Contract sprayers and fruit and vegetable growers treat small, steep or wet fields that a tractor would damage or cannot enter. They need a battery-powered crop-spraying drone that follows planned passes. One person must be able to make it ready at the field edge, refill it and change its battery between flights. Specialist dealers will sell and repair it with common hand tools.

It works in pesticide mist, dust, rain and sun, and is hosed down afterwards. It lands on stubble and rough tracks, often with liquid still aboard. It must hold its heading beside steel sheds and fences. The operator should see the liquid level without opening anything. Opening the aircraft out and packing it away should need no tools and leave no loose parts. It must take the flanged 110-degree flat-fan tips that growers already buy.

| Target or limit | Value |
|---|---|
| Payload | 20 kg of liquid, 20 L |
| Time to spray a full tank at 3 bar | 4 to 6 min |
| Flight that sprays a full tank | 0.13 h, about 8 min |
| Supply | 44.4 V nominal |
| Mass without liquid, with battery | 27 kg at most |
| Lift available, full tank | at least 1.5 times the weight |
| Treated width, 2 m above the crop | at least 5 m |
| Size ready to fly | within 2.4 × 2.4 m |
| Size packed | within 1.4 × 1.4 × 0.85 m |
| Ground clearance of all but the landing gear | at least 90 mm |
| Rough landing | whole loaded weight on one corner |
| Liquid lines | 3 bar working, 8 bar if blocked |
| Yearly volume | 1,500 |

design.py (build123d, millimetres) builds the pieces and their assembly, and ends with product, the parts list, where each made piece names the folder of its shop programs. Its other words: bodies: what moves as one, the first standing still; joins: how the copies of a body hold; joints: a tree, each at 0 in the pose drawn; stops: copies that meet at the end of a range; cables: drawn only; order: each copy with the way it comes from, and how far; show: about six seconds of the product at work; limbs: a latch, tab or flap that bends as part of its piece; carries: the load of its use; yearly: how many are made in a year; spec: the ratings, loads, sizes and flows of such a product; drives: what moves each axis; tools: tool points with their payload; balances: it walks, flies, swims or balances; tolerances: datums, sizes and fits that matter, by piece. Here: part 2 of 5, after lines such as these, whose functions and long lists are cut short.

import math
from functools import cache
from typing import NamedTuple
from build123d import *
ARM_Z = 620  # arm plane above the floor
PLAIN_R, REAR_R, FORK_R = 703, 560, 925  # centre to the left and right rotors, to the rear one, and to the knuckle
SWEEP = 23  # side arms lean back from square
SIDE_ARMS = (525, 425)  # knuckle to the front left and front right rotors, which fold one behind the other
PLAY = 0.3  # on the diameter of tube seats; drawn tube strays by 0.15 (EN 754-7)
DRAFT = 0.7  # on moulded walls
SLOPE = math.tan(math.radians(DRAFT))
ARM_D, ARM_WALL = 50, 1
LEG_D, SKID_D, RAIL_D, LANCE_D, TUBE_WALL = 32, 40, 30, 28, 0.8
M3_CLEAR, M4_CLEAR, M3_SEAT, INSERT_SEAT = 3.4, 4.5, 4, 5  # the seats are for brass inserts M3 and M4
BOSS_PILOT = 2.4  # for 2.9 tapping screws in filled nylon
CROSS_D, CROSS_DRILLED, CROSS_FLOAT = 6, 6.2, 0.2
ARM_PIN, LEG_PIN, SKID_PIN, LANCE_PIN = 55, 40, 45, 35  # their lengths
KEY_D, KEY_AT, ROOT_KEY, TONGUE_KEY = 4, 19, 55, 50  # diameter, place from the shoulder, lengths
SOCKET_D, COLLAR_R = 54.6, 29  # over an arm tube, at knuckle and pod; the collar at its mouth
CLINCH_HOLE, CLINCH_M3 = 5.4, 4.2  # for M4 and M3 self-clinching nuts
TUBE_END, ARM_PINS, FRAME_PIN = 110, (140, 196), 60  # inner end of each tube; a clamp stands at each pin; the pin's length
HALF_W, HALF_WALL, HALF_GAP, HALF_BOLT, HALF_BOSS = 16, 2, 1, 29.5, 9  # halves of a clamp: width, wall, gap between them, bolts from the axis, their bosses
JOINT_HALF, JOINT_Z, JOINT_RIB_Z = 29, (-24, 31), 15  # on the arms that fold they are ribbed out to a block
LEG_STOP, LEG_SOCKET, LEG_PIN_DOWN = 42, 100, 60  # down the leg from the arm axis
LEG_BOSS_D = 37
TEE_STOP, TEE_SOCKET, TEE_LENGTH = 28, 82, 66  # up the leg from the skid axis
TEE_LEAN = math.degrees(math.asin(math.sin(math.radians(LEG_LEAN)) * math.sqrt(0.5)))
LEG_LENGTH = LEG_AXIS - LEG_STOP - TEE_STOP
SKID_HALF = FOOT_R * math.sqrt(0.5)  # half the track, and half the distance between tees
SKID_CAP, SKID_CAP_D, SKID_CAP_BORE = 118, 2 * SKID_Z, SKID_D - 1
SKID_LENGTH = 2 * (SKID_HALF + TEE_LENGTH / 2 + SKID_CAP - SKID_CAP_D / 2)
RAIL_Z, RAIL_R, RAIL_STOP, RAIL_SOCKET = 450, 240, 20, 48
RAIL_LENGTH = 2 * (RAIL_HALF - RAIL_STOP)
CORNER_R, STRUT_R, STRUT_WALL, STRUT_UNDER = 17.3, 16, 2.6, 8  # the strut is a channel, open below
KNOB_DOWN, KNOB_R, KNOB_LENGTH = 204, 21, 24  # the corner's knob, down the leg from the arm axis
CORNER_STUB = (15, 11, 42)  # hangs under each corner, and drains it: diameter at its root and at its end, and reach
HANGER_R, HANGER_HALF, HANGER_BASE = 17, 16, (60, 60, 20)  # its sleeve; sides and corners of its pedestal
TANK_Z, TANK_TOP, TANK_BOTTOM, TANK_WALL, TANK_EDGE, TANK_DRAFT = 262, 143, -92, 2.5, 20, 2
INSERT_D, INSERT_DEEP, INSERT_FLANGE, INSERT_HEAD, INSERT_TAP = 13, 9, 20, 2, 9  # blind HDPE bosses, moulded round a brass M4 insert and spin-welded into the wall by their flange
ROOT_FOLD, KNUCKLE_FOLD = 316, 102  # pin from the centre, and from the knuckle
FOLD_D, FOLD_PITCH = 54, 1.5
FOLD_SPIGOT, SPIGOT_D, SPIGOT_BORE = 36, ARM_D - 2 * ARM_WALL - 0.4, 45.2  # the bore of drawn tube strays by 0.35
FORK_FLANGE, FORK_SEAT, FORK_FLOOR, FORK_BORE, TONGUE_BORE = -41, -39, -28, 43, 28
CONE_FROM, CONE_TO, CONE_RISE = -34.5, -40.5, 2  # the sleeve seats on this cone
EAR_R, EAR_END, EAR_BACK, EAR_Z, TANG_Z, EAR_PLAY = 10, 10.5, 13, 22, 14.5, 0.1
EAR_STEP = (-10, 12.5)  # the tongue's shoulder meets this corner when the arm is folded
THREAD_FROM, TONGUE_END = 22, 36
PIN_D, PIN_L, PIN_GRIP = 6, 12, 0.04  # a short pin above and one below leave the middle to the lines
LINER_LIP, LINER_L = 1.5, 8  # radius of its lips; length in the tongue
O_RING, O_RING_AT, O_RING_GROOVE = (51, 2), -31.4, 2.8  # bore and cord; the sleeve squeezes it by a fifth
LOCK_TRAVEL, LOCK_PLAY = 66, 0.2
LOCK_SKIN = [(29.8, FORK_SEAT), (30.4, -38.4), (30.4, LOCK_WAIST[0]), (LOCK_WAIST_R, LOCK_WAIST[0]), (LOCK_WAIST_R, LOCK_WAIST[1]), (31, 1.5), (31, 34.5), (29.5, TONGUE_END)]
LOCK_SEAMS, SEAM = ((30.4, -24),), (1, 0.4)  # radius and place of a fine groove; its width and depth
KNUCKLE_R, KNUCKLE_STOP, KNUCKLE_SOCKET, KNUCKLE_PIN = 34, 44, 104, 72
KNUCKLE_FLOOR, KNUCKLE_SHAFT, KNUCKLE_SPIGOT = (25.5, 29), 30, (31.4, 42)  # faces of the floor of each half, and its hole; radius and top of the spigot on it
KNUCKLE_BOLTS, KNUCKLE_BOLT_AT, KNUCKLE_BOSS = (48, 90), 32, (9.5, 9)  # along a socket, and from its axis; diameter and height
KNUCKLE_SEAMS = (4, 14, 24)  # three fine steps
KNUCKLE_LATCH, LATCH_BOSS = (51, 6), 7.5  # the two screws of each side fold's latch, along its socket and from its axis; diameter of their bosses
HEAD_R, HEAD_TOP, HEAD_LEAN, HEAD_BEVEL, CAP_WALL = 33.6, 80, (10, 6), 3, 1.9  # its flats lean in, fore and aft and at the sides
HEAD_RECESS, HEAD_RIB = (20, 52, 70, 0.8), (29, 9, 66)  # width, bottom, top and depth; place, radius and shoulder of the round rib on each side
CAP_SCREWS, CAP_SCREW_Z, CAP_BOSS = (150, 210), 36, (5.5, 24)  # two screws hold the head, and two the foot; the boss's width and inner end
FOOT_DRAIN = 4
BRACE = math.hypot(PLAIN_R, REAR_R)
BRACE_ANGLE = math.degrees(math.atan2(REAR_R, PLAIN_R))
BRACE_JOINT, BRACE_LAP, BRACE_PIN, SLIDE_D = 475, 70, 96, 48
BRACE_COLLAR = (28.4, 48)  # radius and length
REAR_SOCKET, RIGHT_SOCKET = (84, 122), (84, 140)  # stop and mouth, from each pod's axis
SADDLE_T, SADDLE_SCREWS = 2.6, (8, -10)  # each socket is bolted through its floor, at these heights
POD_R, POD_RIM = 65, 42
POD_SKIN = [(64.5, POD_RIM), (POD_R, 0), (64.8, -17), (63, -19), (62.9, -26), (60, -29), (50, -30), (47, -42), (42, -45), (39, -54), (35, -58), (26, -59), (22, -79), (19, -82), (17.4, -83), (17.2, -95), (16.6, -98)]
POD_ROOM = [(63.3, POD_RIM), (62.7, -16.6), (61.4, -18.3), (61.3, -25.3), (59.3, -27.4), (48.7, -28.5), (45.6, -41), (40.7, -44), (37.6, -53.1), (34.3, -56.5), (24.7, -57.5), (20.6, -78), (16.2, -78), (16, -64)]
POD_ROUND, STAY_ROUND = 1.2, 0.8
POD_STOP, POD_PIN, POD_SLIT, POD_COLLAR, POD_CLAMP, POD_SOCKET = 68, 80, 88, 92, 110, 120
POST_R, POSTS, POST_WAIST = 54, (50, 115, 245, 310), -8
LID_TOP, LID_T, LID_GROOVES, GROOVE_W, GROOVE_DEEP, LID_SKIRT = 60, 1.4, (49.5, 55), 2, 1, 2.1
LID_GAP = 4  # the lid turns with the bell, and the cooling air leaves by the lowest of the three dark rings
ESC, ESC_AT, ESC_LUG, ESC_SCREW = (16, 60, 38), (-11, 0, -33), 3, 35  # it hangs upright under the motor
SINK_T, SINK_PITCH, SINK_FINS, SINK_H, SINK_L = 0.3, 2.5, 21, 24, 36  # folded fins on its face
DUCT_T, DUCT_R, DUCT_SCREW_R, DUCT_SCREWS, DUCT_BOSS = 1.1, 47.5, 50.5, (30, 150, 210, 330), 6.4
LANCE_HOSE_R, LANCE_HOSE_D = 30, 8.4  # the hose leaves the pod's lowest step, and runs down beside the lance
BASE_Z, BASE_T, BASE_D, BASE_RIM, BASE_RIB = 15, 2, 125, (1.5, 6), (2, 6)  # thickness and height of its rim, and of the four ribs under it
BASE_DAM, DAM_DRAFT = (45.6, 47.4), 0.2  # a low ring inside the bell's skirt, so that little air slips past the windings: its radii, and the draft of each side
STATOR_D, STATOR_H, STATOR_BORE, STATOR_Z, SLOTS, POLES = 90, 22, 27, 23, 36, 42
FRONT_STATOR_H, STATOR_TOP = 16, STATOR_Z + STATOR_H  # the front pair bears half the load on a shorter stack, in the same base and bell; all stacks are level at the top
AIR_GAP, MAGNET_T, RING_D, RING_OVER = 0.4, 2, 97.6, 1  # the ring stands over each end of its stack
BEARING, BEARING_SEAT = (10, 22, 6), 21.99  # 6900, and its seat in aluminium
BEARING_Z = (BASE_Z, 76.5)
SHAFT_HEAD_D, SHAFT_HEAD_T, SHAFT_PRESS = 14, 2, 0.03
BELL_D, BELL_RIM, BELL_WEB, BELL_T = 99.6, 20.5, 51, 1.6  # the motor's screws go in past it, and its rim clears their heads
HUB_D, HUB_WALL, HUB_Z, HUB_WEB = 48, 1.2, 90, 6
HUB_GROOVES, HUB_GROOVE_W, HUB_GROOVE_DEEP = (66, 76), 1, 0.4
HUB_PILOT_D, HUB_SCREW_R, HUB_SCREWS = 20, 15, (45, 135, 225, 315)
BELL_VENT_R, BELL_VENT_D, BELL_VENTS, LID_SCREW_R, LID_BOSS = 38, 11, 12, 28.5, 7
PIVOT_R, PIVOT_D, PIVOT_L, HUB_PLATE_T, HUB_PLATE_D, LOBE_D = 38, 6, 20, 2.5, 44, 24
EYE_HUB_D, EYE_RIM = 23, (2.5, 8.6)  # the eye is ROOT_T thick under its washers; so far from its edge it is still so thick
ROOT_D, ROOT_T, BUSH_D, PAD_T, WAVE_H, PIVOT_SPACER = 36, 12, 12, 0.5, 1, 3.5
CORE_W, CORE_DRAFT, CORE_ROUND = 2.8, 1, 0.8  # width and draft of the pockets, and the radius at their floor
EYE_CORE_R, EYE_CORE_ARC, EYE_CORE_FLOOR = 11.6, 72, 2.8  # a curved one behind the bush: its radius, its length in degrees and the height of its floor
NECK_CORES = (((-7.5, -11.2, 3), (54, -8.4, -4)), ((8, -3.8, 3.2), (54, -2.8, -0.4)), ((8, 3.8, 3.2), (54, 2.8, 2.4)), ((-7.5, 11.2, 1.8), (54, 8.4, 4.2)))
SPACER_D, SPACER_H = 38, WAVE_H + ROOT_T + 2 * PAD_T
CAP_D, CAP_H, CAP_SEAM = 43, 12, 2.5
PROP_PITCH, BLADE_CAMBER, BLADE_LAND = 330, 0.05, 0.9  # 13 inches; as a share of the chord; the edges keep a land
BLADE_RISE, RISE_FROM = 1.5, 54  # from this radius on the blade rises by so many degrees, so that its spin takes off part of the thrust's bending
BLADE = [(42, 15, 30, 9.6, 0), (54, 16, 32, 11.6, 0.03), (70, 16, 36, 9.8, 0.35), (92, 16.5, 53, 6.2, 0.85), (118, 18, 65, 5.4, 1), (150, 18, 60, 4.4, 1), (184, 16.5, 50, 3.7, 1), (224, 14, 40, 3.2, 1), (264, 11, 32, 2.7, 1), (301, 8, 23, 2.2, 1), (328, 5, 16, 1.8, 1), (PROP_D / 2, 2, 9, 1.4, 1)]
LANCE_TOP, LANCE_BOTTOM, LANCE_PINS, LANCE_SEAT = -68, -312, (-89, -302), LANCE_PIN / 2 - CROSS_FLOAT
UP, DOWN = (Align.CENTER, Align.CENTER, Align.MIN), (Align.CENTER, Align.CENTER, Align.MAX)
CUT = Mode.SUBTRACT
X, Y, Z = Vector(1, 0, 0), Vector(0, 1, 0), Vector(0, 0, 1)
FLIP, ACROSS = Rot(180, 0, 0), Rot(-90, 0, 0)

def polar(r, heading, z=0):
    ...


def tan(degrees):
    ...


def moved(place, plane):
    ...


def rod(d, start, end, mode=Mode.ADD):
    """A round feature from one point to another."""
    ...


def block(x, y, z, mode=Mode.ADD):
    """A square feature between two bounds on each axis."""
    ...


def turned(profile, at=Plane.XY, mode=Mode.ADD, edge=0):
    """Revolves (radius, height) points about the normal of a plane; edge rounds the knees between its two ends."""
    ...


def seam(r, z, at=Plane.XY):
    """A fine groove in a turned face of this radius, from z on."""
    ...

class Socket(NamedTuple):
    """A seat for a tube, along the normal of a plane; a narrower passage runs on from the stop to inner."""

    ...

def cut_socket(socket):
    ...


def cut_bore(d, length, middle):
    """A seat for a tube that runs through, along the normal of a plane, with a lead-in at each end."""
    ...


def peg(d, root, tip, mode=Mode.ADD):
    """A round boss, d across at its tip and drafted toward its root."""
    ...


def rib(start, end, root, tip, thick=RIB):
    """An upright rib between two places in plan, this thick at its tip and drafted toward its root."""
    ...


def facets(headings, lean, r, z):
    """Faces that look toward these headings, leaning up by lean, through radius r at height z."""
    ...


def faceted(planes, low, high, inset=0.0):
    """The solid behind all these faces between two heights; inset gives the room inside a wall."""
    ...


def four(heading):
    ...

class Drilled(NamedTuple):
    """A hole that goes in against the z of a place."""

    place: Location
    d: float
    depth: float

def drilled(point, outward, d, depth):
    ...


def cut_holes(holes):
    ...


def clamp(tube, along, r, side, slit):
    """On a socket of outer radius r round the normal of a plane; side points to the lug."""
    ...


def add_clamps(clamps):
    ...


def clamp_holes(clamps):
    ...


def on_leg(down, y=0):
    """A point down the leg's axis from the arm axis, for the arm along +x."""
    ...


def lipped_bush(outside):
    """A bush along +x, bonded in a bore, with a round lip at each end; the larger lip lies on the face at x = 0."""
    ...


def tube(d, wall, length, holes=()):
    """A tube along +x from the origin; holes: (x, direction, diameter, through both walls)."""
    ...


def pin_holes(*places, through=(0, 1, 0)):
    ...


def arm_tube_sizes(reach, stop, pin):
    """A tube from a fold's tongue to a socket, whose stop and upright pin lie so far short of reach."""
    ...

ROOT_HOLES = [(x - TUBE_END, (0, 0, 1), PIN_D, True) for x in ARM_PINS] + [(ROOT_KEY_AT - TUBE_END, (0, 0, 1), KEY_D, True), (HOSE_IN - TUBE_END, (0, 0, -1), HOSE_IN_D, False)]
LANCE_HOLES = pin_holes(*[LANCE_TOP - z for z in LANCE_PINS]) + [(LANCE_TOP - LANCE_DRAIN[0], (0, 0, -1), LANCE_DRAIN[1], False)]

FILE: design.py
TUBES = {
    "root_tube": (ARM_D, ARM_WALL, ROOT_FOLD + FORK_FLANGE - TUBE_END, ROOT_HOLES),
    "rear_arm_tube": (ARM_D, ARM_WALL, REAR_R - POD_STOP - TUBE_END, ROOT_HOLES + pin_holes(REAR_R - POD_PIN - TUBE_END, through=(0, 0, 1))),
    "long_arm_tube": arm_tube_sizes(FORK_R - ROOT_FOLD, KNUCKLE_STOP, KNUCKLE_PIN),
    "plain_arm_tube": arm_tube_sizes(PLAIN_R - ROOT_FOLD, POD_STOP, POD_PIN),
    "left_side_tube": arm_tube_sizes(SIDE_ARMS[0] - KNUCKLE_FOLD, POD_STOP, POD_PIN),
    "right_side_tube": arm_tube_sizes(SIDE_ARMS[1] - KNUCKLE_FOLD, POD_STOP, POD_PIN),
    "brace_tube": (ARM_D, TUBE_WALL, BRACE_JOINT - REAR_SOCKET[0], pin_holes(BRACE_PIN - REAR_SOCKET[0], through=(0, 0, 1))),
    "brace_slide": (SLIDE_D, TUBE_WALL, BRACE - RIGHT_SOCKET[0] - BRACE_JOINT + BRACE_LAP, []),
    "leg": (LEG_D, TUBE_WALL, LEG_LENGTH, pin_holes(LEG_PIN_DOWN - LEG_STOP, KNOB_DOWN - LEG_STOP)),
    "skid": (SKID_D, TUBE_WALL, SKID_LENGTH, pin_holes(SKID_LENGTH / 2 - SKID_HALF, SKID_LENGTH / 2 + SKID_HALF)),
    "rail": (RAIL_D, TUBE_WALL, RAIL_LENGTH, []),
    "lance": (LANCE_D, TUBE_WALL, LANCE_TOP - LANCE_BOTTOM, LANCE_HOLES),
}


def make_root_tube():
    return tube(*TUBES["root_tube"])


def make_rear_arm_tube():
    return tube(*TUBES["rear_arm_tube"])


def make_long_arm_tube():
    return tube(*TUBES["long_arm_tube"])


def make_plain_arm_tube():
    return tube(*TUBES["plain_arm_tube"])


def make_left_side_tube():
    return tube(*TUBES["left_side_tube"])


def make_right_side_tube():
    return tube(*TUBES["right_side_tube"])


def make_brace_tube():
    return tube(*TUBES["brace_tube"])


def make_brace_slide():
    return tube(*TUBES["brace_slide"])


def make_leg():
    return tube(*TUBES["leg"])


def make_skid():
    return tube(*TUBES["skid"])


def make_rail():
    return tube(*TUBES["rail"])


def make_lance():
    return tube(*TUBES["lance"])


# ---------------------------------------------------------------- arms

FORK_END = FORK_FLANGE - FOLD_SPIGOT
FORK_SKIN = [(SPIGOT_D / 2 - 0.5, FORK_END), (SPIGOT_D / 2, FORK_END + 0.5), (SPIGOT_D / 2, FORK_FLANGE), (FOLD_D / 2 + CONE_RISE, FORK_FLANGE), (FOLD_D / 2 + CONE_RISE, CONE_TO), (FOLD_D / 2, CONE_FROM), (FOLD_D / 2, EAR_END - 0.6), (FOLD_D / 2 - 0.6, EAR_END)]
FORK_ROOM = [(FORK_BORE / 2, EAR_END), (FORK_BORE / 2, FORK_FLOOR - 2), (SPIGOT_BORE / 2, FORK_FLOOR - 4), (SPIGOT_BORE / 2, FORK_END)]
FORK_GROOVE = (O_RING_AT - O_RING_GROOVE / 2, O_RING_AT + O_RING_GROOVE / 2)
TONGUE_TAIL = TONGUE_END + FOLD_SPIGOT
TONGUE_SKIN = [(FOLD_D / 2 - 1, -EAR_R), (FOLD_D / 2 - 1, THREAD_FROM - 1), (FOLD_D / 2, THREAD_FROM), (FOLD_D / 2, TONGUE_END - 1), (FOLD_D / 2 - 1, TONGUE_END), (SPIGOT_D / 2, TONGUE_END), (SPIGOT_D / 2, TONGUE_TAIL - 0.5), (SPIGOT_D / 2 - 0.5, TONGUE_TAIL)]
TONGUE_ROOM = [(SPIGOT_BORE / 2, TONGUE_TAIL), (SPIGOT_BORE / 2, EAR_END + 5), (TONGUE_BORE / 2, EAR_END + 3), (TONGUE_BORE / 2, -EAR_R)]


def make_fold_fork():
    """The ends of its ears butt on the tongue's shoulder when the arm is open, and the step in their flanks when it is folded."""
    with BuildPart() as fork:
        turned(FORK_SKIN + FORK_ROOM, Plane.YZ)
        turned([(O_RING[0] / 2, FORK_GROOVE[0]), (FOLD_D / 2, FORK_GROOVE[0]), (FOLD_D / 2, FORK_GROOVE[1]), (O_RING[0] / 2, FORK_GROOVE[1])], Plane.YZ, CUT)
        with BuildSketch(Plane.XY.offset(-30)) as waste:
            with Locations((FORK_FLOOR, 0)):
                Rectangle(60, 60, align=(Align.MIN, Align.CENTER))
            with BuildSketch(mode=CUT) as ear:
                Polygon((FORK_FLOOR, -EAR_BACK), (EAR_END, -EAR_BACK), (EAR_END, EAR_R), (EAR_STEP[0], EAR_R), EAR_STEP, (FORK_FLOOR, EAR_STEP[1]), align=None)
                fillet(ear.vertices().group_by(Axis.X)[-1].sort_by(Axis.Y)[-1], EAR_R)
        extrude(waste.sketch, amount=60, mode=CUT)
        block((FORK_FLOOR, 30), (-30, 30), (-EAR_Z, EAR_Z), CUT)
        for d, x in ((PIN_D, 0), (KEY_D, FORK_FLANGE - KEY_AT)):
            rod(d, (x, 0, -30), (x, 0, 30), CUT)
    return fork.part


def make_fold_tongue():
    with BuildPart() as tongue:
        turned(TONGUE_SKIN + TONGUE_ROOM, Plane.YZ)
        with BuildSketch(Plane.XY.offset(-30)):
            with Locations((EAR_END, 0)):
                Rectangle(60, 60, align=(Align.MAX, Align.CENTER))
            SlotCenterPoint((EAR_END, 0), (0, 0), 2 * EAR_R, mode=CUT)
        extrude(amount=60, mode=CUT)
        for z in ((EAR_Z - EAR_PLAY, 30), (-TANG_Z, TANG_Z), (-30, EAR_PLAY - EAR_Z)):
            block((-30, EAR_END), (-30, 30), z, CUT)
        rod(PIN_D, (0, 0, -30), (0, 0, 30), CUT)
        rod(KEY_D, (TONGUE_END + KEY_AT, -30, 0), (TONGUE_END + KEY_AT, 30, 0), CUT)
    return tongue.part


def make_fold_liner():
    """Lines the tongue's mouth, so that the sleeved lines meet only a round nylon lip; two flats lie between the tangs."""
    flat = TANG_Z - PLAY / 2
    with BuildPart() as liner:
        add(lipped_bush(TONGUE_BORE - PLAY))
        block((-LINER_L, LINER_L), (-FOLD_D, FOLD_D), (-flat, flat), Mode.INTERSECT)
    return liner.part


LOCK_BORE, CONE_SLOPE = (FOLD_D + LOCK_PLAY) / 2, CONE_RISE / (CONE_FROM - CONE_TO)
LOCK_ROOM = [(FOLD_D / 2 + 0.5, TONGUE_END), (FOLD_D / 2, TONGUE_END - 0.5), (FOLD_D / 2, THREAD_FROM), (LOCK_BORE, THREAD_FROM - 0.1), (LOCK_BORE, CONE_FROM - LOCK_PLAY / 2 / CONE_SLOPE), (FOLD_D / 2 + CONE_SLOPE * (CONE_FROM - FORK_SEAT), FORK_SEAT)]


def lock_sleeve(room):
    with BuildPart() as sleeve:
        turned(LOCK_SKIN + room, Plane.YZ)
        for r, x in LOCK_SEAMS:
            seam(r, x, Plane.YZ)
    return sleeve.part


def make_lock_sleeve():
    """Screws forward on the tongue's M54 x 1.5 thread, over the pins, until it wedges on the fork's cone; cone and thread centre it without play. The O-ring grips it, and its latch keeps it from shaking back."""
    return lock_sleeve(LOCK_ROOM)


KNUCKLE_SEAT = KNUCKLE_FOLD + FORK_FLANGE
INWARD = Plane((0, 0, 0), z_dir=-X)  # along the arm, from a knuckle or pod
KNUCKLE_SOCKETS = [Socket(INWARD, ARM_D, 0, KNUCKLE_STOP, KNUCKLE_SOCKET)]
KNUCKLE_SOCKETS += [Socket(Plane((0, 0, 0), z_dir=polar(1, s * (90 + SWEEP))), SPIGOT_D, 0, KNUCKLE_SEAT - FOLD_SPIGOT - 0.5, KNUCKLE_SEAT) for s in (1, -1)]
KNUCKLE_PAIRS = [[socket.plane.z_dir * along + Z.cross(socket.plane.z_dir) * KNUCKLE_BOLT_AT * s for s in (1, -1)] for socket, along in zip(KNUCKLE_SOCKETS, (KNUCKLE_BOLTS[1], KNUCKLE_BOLTS[0], KNUCKLE_BOLTS[0]))]
KNUCKLE_BOLT_PLACES = [p for pair in KNUCKLE_PAIRS for p in pair]
KNUCKLE_HOLES = [drilled(socket.plane.z_dir * (KNUCKLE_SEAT - KEY_AT) + Z * SOCKET_D / 2, Z, KEY_D, 6) for socket in KNUCKLE_SOCKETS[1:]]
KNUCKLE_HOLES += [drilled(polar(KNUCKLE_SPIGOT[0], h, CAP_SCREW_Z), polar(1, h), BOSS_PILOT, 9) for h in CAP_SCREWS]
KNUCKLE_HOLES += [Drilled(Rot(0, 0, s * (90 + SWEEP)) * Pos(KNUCKLE_LATCH[0], side * KNUCKLE_LATCH[1], JOINT_Z[1]), M3_SEAT, 6) for s in (1, -1) for side in (1, -1)]


def latch_seat():
    """Two bosses on a side socket, each with a rib toward its mouth; only those of the upper half are used."""
    (at, apart), top = KNUCKLE_LATCH, JOINT_Z[1]
    with BuildPart(mode=Mode.PRIVATE) as seat:
        for y in (apart, -apart):
            peg(LATCH_BOSS, (at, y, 20), (at, y, top))
            add(rib((at, y), (KNUCKLE_SEAT - 2, y), 20, top, 2))
    return seat.part


def knuckle_room():
    r, floor = KNUCKLE_R - 3.4, KNUCKLE_FLOOR[0]
    with BuildPart(mode=Mode.PRIVATE) as room:
        turned([(0, 0), (r, 0), (r - 1, floor - 1.2), (r - 2.2, floor), (0, floor)])
        for plane, d, _, stop, mouth in KNUCKLE_SOCKETS:
            turned([(0, 4), (d / 2 - 2, 6), (d / 2 - 2, stop - 1.2), (d / 2, stop), (d / 2, mouth + 1), (0, mouth + 1)], plane)
    return room.part

@cache
def knuckle_blank():
    split_z, (_, floor), (spigot, top), (boss, boss_top), r = HALF_GAP / 2, KNUCKLE_FLOOR, KNUCKLE_SPIGOT, KNUCKLE_BOSS, SOCKET_D / 2
    skin = [(0, 0), (KNUCKLE_R, 0)] + [(KNUCKLE_R - SEAM[1] * (k + j) - SLOPE * z, z + SEAM[1] * j) for k, z in enumerate(KNUCKLE_SEAMS) for j in (0, 1)]
    skin += [(skin[-1][0] - 0.1, floor), (spigot, floor), (spigot - 0.2, top - 0.6), (spigot - 0.7, top), (spigot - CAP_WALL, top), (spigot - CAP_WALL - 0.2, floor), (0, floor)]
    with BuildPart(mode=Mode.PRIVATE) as half:
        turned(skin)
        for (plane, d, _, _, mouth), collar in zip(KNUCKLE_SOCKETS, (20, 6, 6)):
            turned([(0, 4), (r, 6), (r, mouth - collar), (COLLAR_R - 0.2, mouth - collar + 2), (COLLAR_R - 0.2, mouth - 0.4), (d / 2 - 1, mouth), (0, mouth)], plane)
        for a, b in KNUCKLE_PAIRS:
            add(rib((a.X, a.Y), (b.X, b.Y), 0, boss_top - 0.5, 4.5))
        for p in KNUCKLE_BOLT_PLACES:
            peg(boss, p, p + Z * boss_top)
            peg(M4_CLEAR, p + Z * boss_top, p, CUT)
        add([Rot(0, 0, h) * faceted(facets([180], DRAFT, -CAP_BOSS[1], top) + facets((90, 270), DRAFT, CAP_BOSS[0] / 2, top) + facets([0], 0, spigot - 1, 0), floor - 1, top - 2) for h in CAP_SCREWS])
        add([Rot(0, 0, s * (90 + SWEEP)) * latch_seat() for s in (1, -1)])
        split(bisect_by=Plane.XY.offset(split_z))
        add(knuckle_room(), mode=CUT)
        peg(KNUCKLE_SHAFT, Z * (floor + 1), Z * 20, CUT)
        rod(CROSS_DRILLED, -X * KNUCKLE_PIN, Z * floor - X * KNUCKLE_PIN, CUT)
    return half.part


def make_knuckle_half():
    """The long arm comes from -x, and a fold's fork lies in each side. Six bolts draw two like halves shut on them, and the floors carry their bending across the middle."""
    with BuildPart() as half:
        add(knuckle_blank())
        cut_holes(KNUCKLE_HOLES)
    return half.part


CAP_SEAT = HEAD_R - SLOPE * (CAP_SCREW_Z - KNUCKLE_FLOOR[1])
CAP_HOLES = [drilled(polar(CAP_SEAT, h, CAP_SCREW_Z), polar(1, h), M3_CLEAR, CAP_WALL + 1) for h in CAP_SCREWS]


def head_form(inset):
    """The knuckle's head as a solid; with an inset, the room in it."""
    low, neck, (rib_at, rib_r, shoulder) = KNUCKLE_FLOOR[1], KNUCKLE_SPIGOT[1], HEAD_RIB
    flats = []
    for headings, lean in zip(((0, 180), (90, 270)), HEAD_LEAN):
        flats += facets(headings, lean, HEAD_R, neck) + facets(headings, 45, HEAD_R - (HEAD_TOP - neck) * tan(lean) - HEAD_BEVEL, HEAD_TOP)
    with BuildPart(mode=Mode.PRIVATE) as form:
        Cone(HEAD_R - inset, HEAD_R - inset - SLOPE * (HEAD_TOP - low), HEAD_TOP - low, align=UP, rotation=(0, 0, 45))
        add(Pos(0, 0, -low) * faceted(flats + facets(four(45), 45, HEAD_R - HEAD_BEVEL - 1, HEAD_TOP), 0, HEAD_TOP, inset), mode=Mode.INTERSECT)
        for s in (1, -1):
            r, rise = rib_r - inset, shoulder - low
            turned([(0, 0), (r + SLOPE * rise, 0), (r, rise), (0.7 * r, rise + 0.7 * r), (0, rise + r)], Plane(polar(rib_at, s * (90 + SWEEP))))
    return Pos(0, 0, low) * form.part


@cache
def head_blank():
    width, bottom, top, deep = HEAD_RECESS
    face = HEAD_R - (top - KNUCKLE_SPIGOT[1]) * tan(HEAD_LEAN[0]) - deep
    with BuildPart(mode=Mode.PRIVATE) as head:
        add(head_form(0))
        add([head_form(CAP_WALL), faceted(facets([180], -HEAD_LEAN[0], -face, top) + facets([180], -DRAFT, -face, top) + facets((90, 270), -2, width / 2, bottom), bottom, HEAD_TOP)], mode=CUT)
    return head.part


def make_knuckle_head():
    """Carries a satellite antenna under its roof. With its two screws out it lifts off, to reach the lines in the knuckle."""
    with BuildPart() as head:
        add(head_blank())
        cut_holes(CAP_HOLES)
    return head.part


FOOT_SKIN = [(HEAD_R, KNUCKLE_FLOOR[1]), (33.4, 46), (31, 51), (30, 53), (29.8, 61), (22, 65), (21, 74), (18, 77), (FOOT_DRAIN / 2, 77)]
FOOT_ROOM = [(FOOT_DRAIN / 2, 75.1), (17.2, 75.1), (19.2, 73.1), (20.2, 63.8), (27.9, 59.8), (28.1, 52.5), (31.5, 45.5), (HEAD_R - CAP_WALL, KNUCKLE_FLOOR[1])]


def foot_blank():
    with BuildPart(mode=Mode.PRIVATE) as foot:
        turned(FOOT_SKIN + FOOT_ROOM)
    return foot.part


def make_knuckle_foot():
    """Closes the knuckle from below, and drains it; drawn upside down."""
    with BuildPart() as foot:
        add(foot_blank())
        cut_holes(CAP_HOLES)
    return foot.part


# ---------------------------------------------------------------- brace

BRACE_CLAMPS = [clamp(Plane.YZ, s * BRACE_COLLAR[1] / 4, BRACE_COLLAR[0], -Z, (-BRACE_COLLAR[1], BRACE_COLLAR[1])) for s in (-1, 1)]
BRACE_SOCKET = Socket(INWARD, ARM_D, -1, 0, BRACE_COLLAR[1] / 2)


def collar_blank():
    r, half = BRACE_COLLAR[0], BRACE_COLLAR[1] / 2
    with BuildPart(mode=Mode.PRIVATE) as collar:
        turned([(0, -half), (r - 1, -half), (r, 1 - half), (r, half - 2), (r - 2, half), (0, half)], Plane.YZ)
        add_clamps(BRACE_CLAMPS)
    return collar.part


def make_brace_collar():
    """A screw clamps it on the end of the brace's tube, and a hand lever on the slide."""
    with BuildPart() as collar:
        add(collar_blank())
        cut_bore(SLIDE_D, BRACE_COLLAR[1], Plane.YZ)
        cut_socket(BRACE_SOCKET)
        cut_holes(clamp_holes(BRACE_CLAMPS))
    return collar.part


class Saddle(NamedTuple):
    """A socket for the brace on the drum of a pod; it is drawn pointing along -x, and turned so far from the pod's arm."""

    socket: Socket
    turn: float
    clamps: list
    holes: list


def drum_r(z, profile=POD_SKIN[:3]):
    """The radius of the pod's drum at a height."""
    (r0, z0), (r1, z1) = profile[:2] if z > profile[1][1] else profile[1:3]
    return r0 + (r1 - r0) * (z - z0) / (z1 - z0)


SADDLE_HOLES = [drilled((-POD_R - SADDLE_T, 0, z), -X, M4_CLEAR, SADDLE_T + 1) for z in SADDLE_SCREWS]
RIGHT_CLAMP = clamp(INWARD, RIGHT_SOCKET[1] - 8, COLLAR_R, -Z, (RIGHT_SOCKET[0] + 20, RIGHT_SOCKET[1] + 1))
RIGHT_SADDLE = Saddle(Socket(INWARD, SLIDE_D, 50, *RIGHT_SOCKET), -BRACE_ANGLE, [RIGHT_CLAMP], SADDLE_HOLES + clamp_holes([RIGHT_CLAMP]))
REAR_SADDLE = Saddle(Socket(INWARD, ARM_D, 50, *REAR_SOCKET), 90 - BRACE_ANGLE, [], SADDLE_HOLES + [drilled((-BRACE_PIN, 0, ARM_PIN / 2), Z, CROSS_DRILLED, ARM_PIN + 1)])


def saddle_seat(saddle, grown=0):
    """The pod's drum and its arm's socket, on which the saddle lies; grown by a wall, the floor of its own socket."""
    with BuildPart(mode=Mode.PRIVATE) as seat:
        turned([(0, POD_RIM)] + [(drum_r(z) + grown, z) for z in (POD_RIM, 0, -POD_RIM)] + [(0, -POD_RIM)])
        rod(SOCKET_D + 2 * PLAY + 2 * grown, (0, 0, 0), polar(2 * POD_SOCKET, 180 - saddle.turn))
    return seat.part


def saddle_blank(saddle):
    r, mouth = SOCKET_D / 2, saddle.socket.mouth
    with BuildPart(mode=Mode.PRIVATE) as blank:
        turned([(0, 50), (r, 50), (r, mouth - 18), (COLLAR_R, mouth - 16), (COLLAR_R, mouth - 1), (COLLAR_R - 1, mouth), (0, mouth)], INWARD)
        add(saddle_seat(saddle), mode=CUT)
        if saddle.clamps:
            add_clamps(saddle.clamps)
    return blank.part


def brace_socket(saddle):
    with BuildPart() as piece:
        add(saddle_blank(saddle))
        cut_socket(saddle.socket)
        add(saddle_blank(saddle) & saddle_seat(saddle, SADDLE_T))
        cut_holes(saddle.holes)
    return piece.part


def make_right_brace_socket():
    return brace_socket(RIGHT_SADDLE)


def make_rear_brace_socket():
    return brace_socket(REAR_SADDLE)


# ---------------------------------------------------------------- pod and motor


POD_BOTTOM = POD_SKIN[-1][1]
POD_SOCKETS = [Socket(INWARD, ARM_D, 50, POD_STOP, POD_SOCKET), Socket(-Plane.XY, LANCE_D, -POD_ROOM[-1][1], -LANCE_TOP, -POD_BOTTOM)]
POD_CLAMPS = [clamp(INWARD, POD_CLAMP, COLLAR_R - 0.4, -Z, (POD_SLIT, POD_SOCKET + 1))]
POD_VENT_R, POD_VENT_W = 54.5, 7.5  # the cooling air comes in from below
POD_VENTS = [(0, 14)] + [(s * h, 18) for s in (1, -1) for h in (25, 72, 94)]  # heading and length
POD_HOLES = [0, 90, -90, 112, -112, 158, -158]  # more of them in the lowest step


def pod_room():
    with BuildPart(mode=Mode.PRIVATE) as room:
        turned([(0, POD_RIM)] + POD_ROOM + [(0, POD_ROOM[-1][1])], edge=POD_ROUND)
    return room.part


@cache
def pod_form():
    in_the_wall = [(0, POD_RIM)] + [(r - 0.7, z + 0.7) for r, z in POD_SKIN] + [(0, POD_BOTTOM)]
    with BuildPart(mode=Mode.PRIVATE) as posts:  # for the motor
        for heading in POSTS:
            add(Rot(0, 0, heading) * rib((POST_R, 0), (POD_R + 2, 0), -32, BASE_Z - 2, 1.2))
            peg(8.6, polar(POST_R, heading, -32), polar(POST_R, heading, BASE_Z))
        turned(in_the_wall, mode=Mode.INTERSECT)
    with BuildPart(mode=Mode.PRIVATE) as stays:  # they brace the lance
        add([Rot(0, 0, heading) * rib((13, 0), (POST_R, 0), -80, -40, 1) for heading in four(45)])
        turned([(0, -80), (15, -80), (15, -64), (19, -40), (0, -40)], mode=CUT)
        turned(in_the_wall, mode=Mode.INTERSECT)
    with BuildPart(mode=Mode.PRIVATE) as pod:
        turned([(0, POD_RIM)] + POD_SKIN + [(0, POD_BOTTOM)], edge=POD_ROUND)
        turned([(0, 0), (SOCKET_D / 2, 0), (SOCKET_D / 2, POD_COLLAR - 2), (COLLAR_R, POD_COLLAR), (COLLAR_R, POD_SOCKET - 1), (COLLAR_R - 1, POD_SOCKET), (0, POD_SOCKET)], INWARD)
        add_clamps(POD_CLAMPS)
        add(pod_room(), mode=CUT)
        add(stays.part)
        fillet(pod.edges(Select.NEW).filter_by(GeomType.CIRCLE, reverse=True), STAY_ROUND)
        add(posts.part)
        for heading in POSTS:
            turned([(0, -32), (2.5, -32), (2.15, POST_WAIST), (INSERT_SEAT / 2, BASE_Z - 7), (INSERT_SEAT / 2, BASE_Z), (0, BASE_Z)], Plane(polar(POST_R, heading)), CUT)
        with BuildSketch(Plane.XY.offset(-32)):
            for heading, length in POD_VENTS:
                with PolarLocations(POD_VENT_R, 1, heading):
                    SlotOverall(length, POD_VENT_W, rotation=90)
        extrude(amount=6, mode=CUT)
        for heading, d in [(h, 6.5) for h in POD_HOLES] + [(180, LANCE_HOSE_D)]:
            rod(d, polar(LANCE_HOSE_R, heading, -60), polar(LANCE_HOSE_R, heading, -56), CUT)
    return pod.part


def pod_holes(saddle):
    holes = [drilled((-POD_PIN, 0, ARM_PIN / 2), Z, CROSS_DRILLED, ARM_PIN + 1), drilled((0, LANCE_PIN / 2, LANCE_PINS[0]), Y, CROSS_DRILLED, LANCE_PIN + 1)] + clamp_holes(POD_CLAMPS)
    return holes + [Drilled(Rot(0, 0, saddle.turn) * place, d, depth + 3) for place, d, depth in SADDLE_HOLES] if saddle else holes


def pod(saddle=None):
    with BuildPart() as piece:
        add(pod_form())
        for socket in POD_SOCKETS:
            cut_socket(socket)
        cut_holes(pod_holes(saddle))
    return piece.part


def make_pod():
    return pod()


def make_right_pod():
    return pod(RIGHT_SADDLE)


def make_rear_pod():
    return pod(REAR_SADDLE)


LID_HOLE, LID_BOTTOM, LID_SCREWS = HUB_D + 0.2, POD_RIM + LID_GAP, four(180 / BELL_VENTS)  # it is centred on the hub; its screws stand between the vents
LID_SKIN = [(LID_HOLE / 2, LID_TOP), (POD_R - 6, LID_TOP), (POD_R - 4, LID_TOP + 2), (POD_R - 1, LID_TOP + 2), (POD_R, LID_TOP + 1), (POD_R, LID_BOTTOM + 0.4), (POD_R - 0.4, LID_BOTTOM)]
LID_ROOM = [(POD_R - LID_SKIRT + 0.2, LID_BOTTOM), (POD_R - LID_SKIRT, LID_TOP - LID_T - 1), (POD_R - LID_SKIRT - 1, LID_TOP - LID_T), (LID_HOLE / 2, LID_TOP - LID_T)]


def make_pod_lid():
    """Turns with the bell and sheds the rain. The vanes under it draw air through the controller's fins and then the windings, and throw it out under its skirt."""
    roof = LID_TOP - LID_T
    with BuildPart() as lid:
        turned(LID_SKIN + LID_ROOM)
        for z in LID_GROOVES:
            turned([(POD_R - GROOVE_DEEP, z), (POD_R, z), (POD_R, z + GROOVE_W), (POD_R - GROOVE_DEEP, z + GROOVE_W)], mode=CUT)
        vane = rib((LID_SCREW_R, 0), (POD_R - LID_SKIRT + 0.6, 0), roof + 0.5, BELL_WEB + 0.4, 0.9) & faceted(facets([180], -30, -LID_SCREW_R, roof), 0, LID_TOP)
        with PolarLocations(0, BELL_VENTS, LID_SCREWS[0]):
            add(vane)
        for h in LID_SCREWS:
            peg(LID_BOSS, polar(LID_SCREW_R, h, roof), polar(LID_SCREW_R, h, BELL_WEB))
            peg(M3_CLEAR, polar(LID_SCREW_R, h, BELL_WEB), polar(LID_SCREW_R, h, LID_TOP), CUT)
    return lid.part


BASE_TOP = BEARING_Z[1] + BEARING[2]
BASE_FLOOR, BASE_WAIST, STATOR_SEAT, BEARING_STOP = BASE_Z + BASE_T, (9.55, 49), (STATOR_BORE - 0.05) / 2, 10.25
BASE_RIM_SKIN = [(BASE_D / 2, BASE_Z), (BASE_D / 2, BASE_Z + BASE_RIM[1]), (BASE_D / 2 - BASE_RIM[0], BASE_Z + BASE_RIM[1]), (BASE_D / 2 - BASE_RIM[0] - 0.3, BASE_FLOOR + 0.6), (BASE_D / 2 - BASE_RIM[0] - 1, BASE_FLOOR)]
BASE_SKIN = [(16.4, BASE_FLOOR), (15, BASE_FLOOR + 1.4), (14.7, STATOR_Z), (STATOR_SEAT, STATOR_Z), (STATOR_SEAT, STATOR_TOP), (13.2, STATOR_TOP + 1), (12.4, BASE_TOP)]
BASE_ROOM = [(BEARING_SEAT / 2 + 0.3, BASE_TOP), (BEARING_SEAT / 2, BASE_TOP - 0.3), (BEARING_SEAT / 2, BEARING_Z[1]), (BEARING_STOP, BEARING_Z[1]), BASE_WAIST, (BEARING_STOP, BASE_Z + BEARING[2]), (BEARING_SEAT / 2, BASE_Z + BEARING[2]), (BEARING_SEAT / 2, BASE_Z + 0.3), (BEARING_SEAT / 2 + 0.3, BASE_Z)]
BASE_WINDOW_R, BASE_WINDOW_D = 31, 28


def motor_base(profile):
    thick, high = BASE_RIB
    spoke = faceted(facets((90, 270), -3, thick / 2, BASE_Z - high) + facets([180], -10, -12, BASE_Z) + facets([0], -80, DUCT_R - 2, BASE_Z), BASE_Z - high, BASE_Z + 1)
    with BuildPart() as base:
        turned(profile)
        turned([(BASE_DAM[0], BASE_FLOOR), (BASE_DAM[1], BASE_FLOOR), (BASE_DAM[1] - DAM_DRAFT, BELL_RIM), (BASE_DAM[0] + DAM_DRAFT, BELL_RIM)])
        with PolarLocations(0, 4, 45):
            add(spoke & faceted(facets([0], 0, DUCT_R - 2, 0), 0, BASE_Z + 0.5))
        for r, headings, d in ((POST_R, POSTS, M4_CLEAR), (DUCT_SCREW_R, DUCT_SCREWS, M3_CLEAR), (BASE_WINDOW_R, four(0), BASE_WINDOW_D)):
            with Locations(*[polar(r, h, BASE_Z) for h in headings]):
                Cone(d / 2, d / 2 + 0.15, BASE_T + 1, align=UP, mode=CUT)
    return base.part


def make_motor_base():
    """Its flange closes the pod, so that the air has to pass its windows and the windings."""
    return motor_base(BASE_RIM_SKIN + BASE_SKIN + BASE_ROOM)


RING_TOP = STATOR_TOP + RING_OVER
BELL_SKIN = [(BELL_D / 2, BELL_RIM), (BELL_D / 2, BELL_WEB - 1), (BELL_D / 2 - 1, BELL_WEB), (HUB_D / 2, BELL_WEB), (HUB_D / 2, HUB_Z - 0.5), (HUB_D / 2 - 0.5, HUB_Z), (HUB_PILOT_D / 2 - 0.05, HUB_Z), (HUB_PILOT_D / 2 - 0.05, HUB_Z + 1.6), (HUB_PILOT_D / 2 - 0.45, HUB_Z + SHAFT_HEAD_T)]
BELL_ROOM = [(BEARING[0] / 2 + 0.4, HUB_Z + SHAFT_HEAD_T), (BEARING[0] / 2, HUB_Z + SHAFT_HEAD_T - 0.4), (BEARING[0] / 2, HUB_Z - HUB_WEB), (HUB_D / 2 - HUB_WALL, HUB_Z - HUB_WEB), (HUB_D / 2 - HUB_WALL, BELL_WEB - BELL_T), (RING_D / 2 - 0.7, BELL_WEB - BELL_T), (RING_D / 2 - 0.7, RING_TOP), (RING_D / 2 + 0.025, RING_TOP), (RING_D / 2 + 0.025, BELL_RIM)]


def make_motor_bell():
    """The bell carries the magnet ring, and its raised hub the propeller. With ring, shaft and lid it is balanced to G6.3, by putty inside its rim."""
    with BuildPart() as bell:
        turned(BELL_SKIN + BELL_ROOM)
        for z in HUB_GROOVES:
            turned([(HUB_D / 2 - HUB_GROOVE_DEEP, z), (HUB_D / 2, z), (HUB_D / 2, z + HUB_GROOVE_W), (HUB_D / 2 - HUB_GROOVE_DEEP, z + HUB_GROOVE_W)], mode=CUT)
        with Locations((0, 0, BELL_WEB)):
            with PolarLocations(BELL_VENT_R, BELL_VENTS):
                Cylinder(BELL_VENT_D / 2, 2 * BELL_T + 1, mode=CUT)
            with PolarLocations(LID_SCREW_R, 4, LID_SCREWS[0]):
                Cylinder(CLINCH_M3 / 2, 2 * BELL_T + 1, mode=CUT)
        with Locations((0, 0, HUB_Z)):
            with PolarLocations(HUB_SCREW_R, 4, HUB_SCREWS[0]):
                Cylinder(1.5, HUB_WEB, align=DOWN, mode=CUT)
    return bell.part


ESC_FACE, ESC_TOP, ESC_MIDDLE = ESC_AT[0] + ESC[0] / 2, ESC_AT[2] + ESC[2], ESC_AT[2] + ESC[2] / 2
SINK_HALF = SINK_PITCH * (SINK_FINS - 1) / 2
PHASE_AT, PHASE_PITCH = -28, 4.4  # where the motor's three leads rise


def duct_form(inset):
    """The duct's tray and chimney as a solid; with an inset, the room in them."""
    far, side, bottom = ESC_FACE + SINK_H + 0.4 + DUCT_T, SINK_HALF + 0.6 + DUCT_T, ESC_AT[2]
    with BuildPart(mode=Mode.PRIVATE) as form:
        turned([(0, BASE_Z), (DUCT_R - inset, BASE_Z), (DUCT_R - inset - 0.2, ESC_TOP + inset), (0, ESC_TOP + inset)])
        add(faceted(facets([0], -DRAFT, far - inset, bottom) + facets((90, 270), -DRAFT, side - inset, bottom) + facets([180], -DRAFT, -ESC_FACE, ESC_TOP), bottom, ESC_TOP + 2))
    return form.part


def make_air_duct():
    """Closes the windows of the motor's base from below, so that all the air comes up through the fins. The controller hangs from it, as its chimney's fourth wall."""
    back = ESC_AT[0] - ESC[0] / 2
    with BuildPart() as duct:
        add(duct_form(0))
        for h in DUCT_SCREWS:
            peg(DUCT_BOSS + 0.6, polar(DUCT_SCREW_R - 0.4, h, BASE_Z), polar(DUCT_SCREW_R - 0.4, h, ESC_TOP))
        add(duct_form(DUCT_T), mode=CUT)
        for s in (1, -1):
            peg(DUCT_BOSS, (ESC_AT[0], s * ESC_SCREW, ESC_TOP), (ESC_AT[0], s * ESC_SCREW, ESC_TOP + 7))
        with BuildSketch(Plane.XY.offset(ESC_TOP)):  # the motor's plug passes here, and its leads lie in the notch
            with Locations((back + 1, 0)):
                Rectangle(ESC[0], 2 * SINK_HALF, align=(Align.MIN, Align.CENTER))
                RectangleRounded(2 * (back - PHASE_AT + PHASE_PITCH), 3 * PHASE_PITCH + 1, 2)
        extrude(amount=DUCT_T, mode=CUT)
        for p in [polar(DUCT_SCREW_R, h) for h in DUCT_SCREWS] + [Vector(ESC_AT[0], s * ESC_SCREW) for s in (1, -1)]:
            rod(BOSS_PILOT, p + Z * ESC_TOP, p + Z * BASE_Z, CUT)
        for h in DUCT_SCREWS:
            peg(BOSS_PILOT + 0.8, polar(DUCT_SCREW_R, h, ESC_TOP), polar(DUCT_SCREW_R, h, BASE_Z - 7), CUT)
    return duct.part


def make_heat_sink():
    """Folded strip, bonded on the controller with conductive epoxy: 1.3 W/K in the duct's air."""
    with BuildPart() as sink:
        with BuildSketch(Plane.XZ):
            for k in range(SINK_FINS):
                with Locations((k * SINK_PITCH, SINK_H / 2)):
                    Rectangle(SINK_T, SINK_H)
            for k in range(SINK_FINS - 1):
                with Locations(((k + 0.5) * SINK_PITCH, SINK_T / 2 if k % 2 else SINK_H - SINK_T / 2)):
                    Rectangle(SINK_PITCH, SINK_T)
        extrude(amount=-SINK_L)
    return sink.part


SHAFT_END, SHAFT_TOP = BASE_Z, HUB_Z + 2 * SHAFT_HEAD_T
SHAFT_SKIN = [(BEARING[0] / 2 - 0.5, SHAFT_END), (BEARING[0] / 2, SHAFT_END + 0.5), (BEARING[0] / 2, BASE_TOP), ((BEARING[0] + SHAFT_PRESS) / 2, BASE_TOP + 1.2), ((BEARING[0] + SHAFT_PRESS) / 2, HUB_Z + SHAFT_HEAD_T), (SHAFT_HEAD_D / 2, HUB_Z + SHAFT_HEAD_T), (SHAFT_HEAD_D / 2, SHAFT_TOP)]
SHAFT_TAP, SHAFT_DRILL = 12, 16


def make_motor_shaft():
    """Pressed through the bell up to its head, which takes the thrust. Its screw is tightened on its end, and a wave washer under the bell preloads the bearings."""
    with BuildPart() as shaft:
        turned([(0, SHAFT_END)] + SHAFT_SKIN + [(0, SHAFT_TOP)])
        turned([(0, SHAFT_END), (2.5, SHAFT_END), (2.5, SHAFT_END + SHAFT_TAP), (2.1, SHAFT_END + SHAFT_TAP), (2.1, SHAFT_END + SHAFT_DRILL - 0.8), (0, SHAFT_END + SHAFT_DRILL)], mode=CUT)
    return shaft.part


# ---------------------------------------------------------------- propeller


def hub_plate_outline():
    """Corners of the flanks that join the round middle to the two pivot lobes."""
    lean = math.degrees(math.acos((HUB_PLATE_D - LOBE_D) / 2 / PIVOT_R))
    quarter = [Vector(PIVOT_R, 0) + polar(LOBE_D / 2, lean), polar(HUB_PLATE_D / 2, lean)]
    half = [(p.X, p.Y) for p in quarter] + [(-p.X, p.Y) for p in quarter[::-1]]
    return half + [(-x, -y) for x, y in half]


def make_hub_plate():
    with BuildPart() as plate:
        with BuildSketch():
            Polygon(*hub_plate_outline(), align=None)
            Circle(HUB_PLATE_D / 2)
            with Locations((PIVOT_R, 0), (-PIVOT_R, 0)):
                Circle(LOBE_D / 2)
                Circle(PIVOT_D / 2 + 0.025, mode=CUT)
            Circle(HUB_PILOT_D / 2 + 0.05, mode=CUT)
            with PolarLocations(HUB_SCREW_R, 4, 45):
                Circle(M3_CLEAR / 2, mode=CUT)
        extrude(amount=HUB_PLATE_T)
    return plate.part


SPACER_TOP = SPACER_H + HUB_PLATE_T
SPACER_SKIN = [(SPACER_D / 2, 0), (SPACER_D / 2, SPACER_H), (HUB_PILOT_D / 2 - 0.05, SPACER_H), (HUB_PILOT_D / 2 - 0.05, SPACER_TOP - 0.8), (HUB_PILOT_D / 2 - 0.45, SPACER_TOP - 0.4)]
SPACER_RECESS = (24, 10)  # clears the shaft's head, and lightens it


def make_hub_spacer():
    with BuildPart() as spacer:
        turned(SPACER_SKIN + [(2, SPACER_TOP - 0.4), (2, SPACER_RECESS[1]), (SPACER_RECESS[0] / 2, SPACER_RECESS[1]), (SPACER_RECESS[0] / 2, 0)])
        with PolarLocations(HUB_SCREW_R, 4, 45):
            Cylinder(M3_CLEAR / 2, 30, mode=CUT)
    return spacer.part


CAP_SKIN = [(CAP_D / 2, 0), (CAP_D / 2, CAP_SEAM), (CAP_D / 2 - SEAM[1], CAP_SEAM + SEAM[1]), (CAP_D / 2 - 0.5, 5), (CAP_D / 2 - 2.5, 8), (9, CAP_H - 1), (7, CAP_H), (M4_CLEAR / 2 + 0.15, CAP_H)]
CAP_ROOM = [(M4_CLEAR / 2, -0.4), (4.2, -0.4), (4.4, CAP_H - 3), (5.4, CAP_H - 2.2), (8.5, CAP_H - 2.6), (CAP_D / 2 - 3.5, 6.5), (CAP_D / 2 - 2.1, 4.4), (CAP_D / 2 - 1.8, 0)]  # its boss stands on the spacer


def make_hub_cap():
    with BuildPart() as cap:
        turned(CAP_SKIN + CAP_ROOM)
    return cap.part


BLADE_STEPS = [0, 0.08, 0.18, 0.33, 0.52, 0.76, 1]


def blade_row(row, hand):
    """Points along the back and the face of one blade section, leading edge first."""
    radius, lead, chord, thick, share = row
    twist, back, face = share * math.atan(PROP_PITCH / (2 * math.pi * radius)), [], []
    for u in (0, 0.04, 0.14, 0.3, 0.5, 0.75, 1):
        airfoil, neck = 2.6 * math.sqrt(u) * (1 - u), (4 * u * (1 - u)) ** 0.3
        half = (BLADE_LAND + (thick - BLADE_LAND) * (share * airfoil + (1 - share) * neck)) / 2
        y = lead - u * chord * math.cos(twist)
        z = max(radius - RISE_FROM, 0) * tan(BLADE_RISE) + y * math.tan(twist) + share * 4 * BLADE_CAMBER * chord * u * (1 - u)
        back.append(Vector(radius - PIVOT_R, y * hand, z + half))
        face.append(Vector(radius - PIVOT_R, y * hand, z - half))
    return back, face

def root_cores(hand):
    """The pockets under a blade's root; the long ones follow the load, and run out as the blade grows thin."""
    with BuildPart(mode=Mode.PRIVATE) as eye:
        with BuildSketch(Plane.XY.offset(-ROOT_T)):
            SlotArc(Edge.make_three_point_arc(*[polar(EYE_CORE_R, 180 + s * EYE_CORE_ARC / 2) for s in (-1, 0, 1)]), CORE_W)
        extrude(amount=ROOT_T + EYE_CORE_FLOOR, taper=CORE_DRAFT)
        fillet(eye.edges().group_by(Axis.Z)[-1], CORE_ROUND)
    cores = [eye.part]
    for ends in NECK_CORES:
        first, last = (Vector(x, hand * y, z) for x, y, z in ends)
        run = last - first
        floor = Plane(first, z_dir=run.cross(Z.cross(run)))
        with BuildPart(mode=Mode.PRIVATE) as neck:
            with BuildSketch(Plane.XY.offset(-ROOT_T)), Locations((first.X + run.X / 2, first.Y + run.Y / 2)):
                SlotOverall(run.X, CORE_W, rotation=math.degrees(math.atan2(run.Y, run.X)))
            extrude(amount=2 * ROOT_T, taper=CORE_DRAFT)
            split(bisect_by=floor, keep=Keep.BOTTOM)
            fillet(neck.faces().filter_by(floor)[0].edges(), CORE_ROUND)
        cores.append(neck.part)
    return cores


def blade(hand):
    """Pivot on the origin, tip toward +x; hand 1 turns anticlockwise seen from above. The root is as deep as the eye, and tapers into the vane. Blades are paired by mass."""
    sections = []
    for row in BLADE:
        back, face = blade_row(row, hand)
        sections.append(Face(Wire([Edge.make_spline(back, parameters=BLADE_STEPS), Edge.make_line(back[-1], face[-1]), Edge.make_spline(face, parameters=BLADE_STEPS), Edge.make_line(face[0], back[0])])))
    eye = [(0, ROOT_T / 2), (EYE_HUB_D / 2, ROOT_T / 2), (ROOT_D / 2 - EYE_RIM[0], EYE_RIM[1] / 2), (ROOT_D / 2, 1.2)]
    with BuildPart() as piece:
        loft(sections)
        turned(eye + [(r, -z) for r, z in eye[::-1]])
        add(root_cores(hand), mode=CUT)
        Cylinder(BUSH_D / 2 + 0.1, ROOT_T, mode=CUT)
    return piece.part


def make_blade_ccw():
    return blade(1)


def make_blade_cw():
    return blade(-1)


# ---------------------------------------------------------------- landing gear and rails


IN_TEE = Rot(0, -TEE_LEAN, 0)  # a tee is drawn with its leg upright
TEE_SKID, TEE_LEG, TEE_COLLAR = moved(IN_TEE, Plane.YZ), Socket(Plane.XY, LEG_D, 4, TEE_STOP, TEE_SOCKET), LEG_BOSS_D / 2 + 1.3
TEE_CLAMPS = [clamp(Plane.XY, TEE_SOCKET - 6, TEE_COLLAR - 0.4, Y, (TEE_STOP + 16, TEE_SOCKET + 1))]
TEE_HOLES = [drilled(Y * SKID_PIN / 2, Y, CROSS_DRILLED, SKID_PIN + 1)] + clamp_holes(TEE_CLAMPS)


def tee_blank():
    half, r, sleeve = TEE_LENGTH / 2, LEG_BOSS_D / 2, SKID_PIN / 2 - CROSS_FLOAT
    with BuildPart(mode=Mode.PRIVATE) as tee:
        turned([(0, -half), (sleeve - 0.4, -half), (sleeve, 1 - half), (sleeve, half - 7), (sleeve + 0.8, half - 6), (sleeve + 0.8, half - 1), (sleeve - 0.2, half), (0, half)], TEE_SKID)
        turned([(0, 0), (r, 0), (r, TEE_SOCKET - 23), (TEE_COLLAR, TEE_SOCKET - 21), (TEE_COLLAR, TEE_SOCKET - 17), (r, TEE_SOCKET - 15), (TEE_COLLAR, TEE_SOCKET - 13), (TEE_COLLAR, TEE_SOCKET - 0.5), (TEE_COLLAR - 0.5, TEE_SOCKET), (0, TEE_SOCKET)])
        add_clamps(TEE_CLAMPS)
    return tee.part


def make_skid_tee():
    """It is clamped on its leg only when the skid has been pinned in both tees, and has lined them up."""
    with BuildPart() as tee:
        add(tee_blank())
        cut_bore(SKID_D, TEE_LENGTH, TEE_SKID)
        cut_socket(TEE_LEG)
        cut_holes(TEE_HOLES)
    return tee.part


def skid_cap_half(radius, mouth):
    """Half the outline of the cap, or of the room in it."""
    ball = SKID_CAP - SKID_CAP_D / 2
    with BuildSketch(Plane.XZ, mode=Mode.PRIVATE) as outline:
        with BuildLine():
            Polyline((0, ball + radius), (0, 0), (mouth, 0), (radius, ball))
            RadiusArc((radius, ball), (0, ball + radius), -radius)
        make_face()
    return outline.sketch


def make_skid_cap():
    with BuildPart() as cap:
        revolve(skid_cap_half(SKID_CAP_D / 2, SKID_CAP_D / 2 - 2), Axis.Z)
        revolve(skid_cap_half(SKID_CAP_BORE / 2, SKID_CAP_BORE / 2), Axis.Z, mode=CUT)
    return cap.part


IN_CORNER = Rot(0, 0, 45)  # a corner is drawn with its rails along -x and -y
KNOB_AT = on_leg(KNOB_DOWN) + (-RAIL_R, 0, ARM_Z - RAIL_Z)
KNOB = Plane(KNOB_AT, x_dir=Y, z_dir=on_leg(0) - on_leg(1))
CORNER_SOCKETS = [Socket(Plane((0, 0, 0), z_dir=-along), RAIL_D, 0, RAIL_STOP, RAIL_SOCKET) for along in (X, Y)]
CORNER_CLAMPS = [clamp(socket.plane, RAIL_SOCKET - 6, CORNER_R, -Z, (RAIL_STOP + 6, RAIL_SOCKET + 1)) for socket in CORNER_SOCKETS]
CORNER_HOLES = [Drilled(IN_CORNER * Pos(KNOB_AT) * ACROSS * Pos(0, 0, LEG_PIN / 2), CROSS_DRILLED, LEG_PIN + 1)] + clamp_holes(CORNER_CLAMPS)
CORNER_HOLLOW = RAIL_D / 2 - 2.2
STRUT = Plane((0, 0, 0), x_dir=Y, z_dir=KNOB_AT)


def strut_room():
    r = STRUT_R - STRUT_WALL
    with BuildPart(mode=Mode.PRIVATE) as room:
        with BuildSketch(STRUT.offset(7)):
            Circle(r)
            Polygon((r, 0), (-r, 0), (-r - 0.6, -2 * STRUT_R), (r + 0.6, -2 * STRUT_R), align=None)
        extrude(amount=KNOB_AT.length - 7)
        peg(2 * (CORNER_HOLLOW + STRUT_WALL) - 1, Z * 30, -Z * 50, CUT)
        turned([(0, -40), (KNOB_R - 1.6, -40), (KNOB_R - 1.6, 40), (0, 40)], KNOB, CUT)
    return IN_CORNER * room.part


@cache
def corner_blank():
    seat, half = LEG_PIN / 2 - CROSS_FLOAT, KNOB_LENGTH / 2
    with BuildPart(mode=Mode.PRIVATE) as strut:
        with Locations(KNOB_AT):
            Sphere(KNOB_R)
        add(faceted([KNOB.offset(half), (-KNOB).offset(half)] + facets((90, 270), DRAFT, seat, KNOB_AT.Z) + facets((90, 270), -DRAFT, seat, KNOB_AT.Z), -100, 100), mode=Mode.INTERSECT)
        with BuildSketch(STRUT):
            Circle(STRUT_R)
            with Locations((0, -STRUT_UNDER + 1)):
                Rectangle(2 * STRUT_R, STRUT_R, align=(Align.CENTER, Align.MAX), mode=CUT)
        extrude(amount=KNOB_AT.length - 6)
    with BuildPart(mode=Mode.PRIVATE) as corner:
        Sphere(CORNER_R + 0.6)
        Cone(CORNER_STUB[1] / 2, CORNER_STUB[0] / 2, CORNER_STUB[2], align=DOWN)
        for socket in CORNER_SOCKETS:
            turned([(0, 0), (CORNER_R, 0), (CORNER_R, RAIL_SOCKET - 0.5), (CORNER_R - 0.5, RAIL_SOCKET), (0, RAIL_SOCKET)], socket.plane)
        add(IN_CORNER * strut.part)
        add(strut_room(), mode=CUT)
        add_clamps(CORNER_CLAMPS)
        Sphere(CORNER_HOLLOW, mode=CUT)
        peg(CORNER_STUB[1] - 3.6, -Z * CORNER_STUB[2], (0, 0, 0), CUT)
    return corner.part


def make_rail_corner():
    """Clamps two rails on the origin, and reaches out to a knob that is pinned on the leg."""
    with BuildPart() as corner:
        add(corner_blank())
        for socket in CORNER_SOCKETS:
            cut_socket(socket)
        turned([(0, -40), ((LEG_D + PLAY) / 2, -40), ((LEG_D + PLAY) / 2, 40), (0, 40)], moved(IN_CORNER, KNOB), CUT)
        cut_holes(CORNER_HOLES)
    return corner.part


HANGER_FOOT = TANK_Z + TANK_TOP + INSERT_HEAD - RAIL_Z
HANGER_RAIL = Plane((0, 0, 0), z_dir=Y)
HANGER_CLAMPS = [clamp(HANGER_RAIL, 0, HANGER_R, Z, (-2 * HANGER_HALF, 2 * HANGER_HALF))]
HANGER_WAIST = -16  # where the two pins meet that core its post


def pedestal(inset):
    length, width, corner = HANGER_BASE
    with BuildPart(mode=Mode.PRIVATE) as form:
        with BuildSketch(Plane.XY.offset(HANGER_FOOT)):
            RectangleRounded(length - 2 * inset, width - 2 * inset, corner - inset)
        with BuildSketch(Plane.XY.offset(4)):
            RectangleRounded(2 * (HANGER_R - 1 - inset), 2 * (HANGER_HALF - 1 - inset), 6 - inset)
        loft()
    return form.part
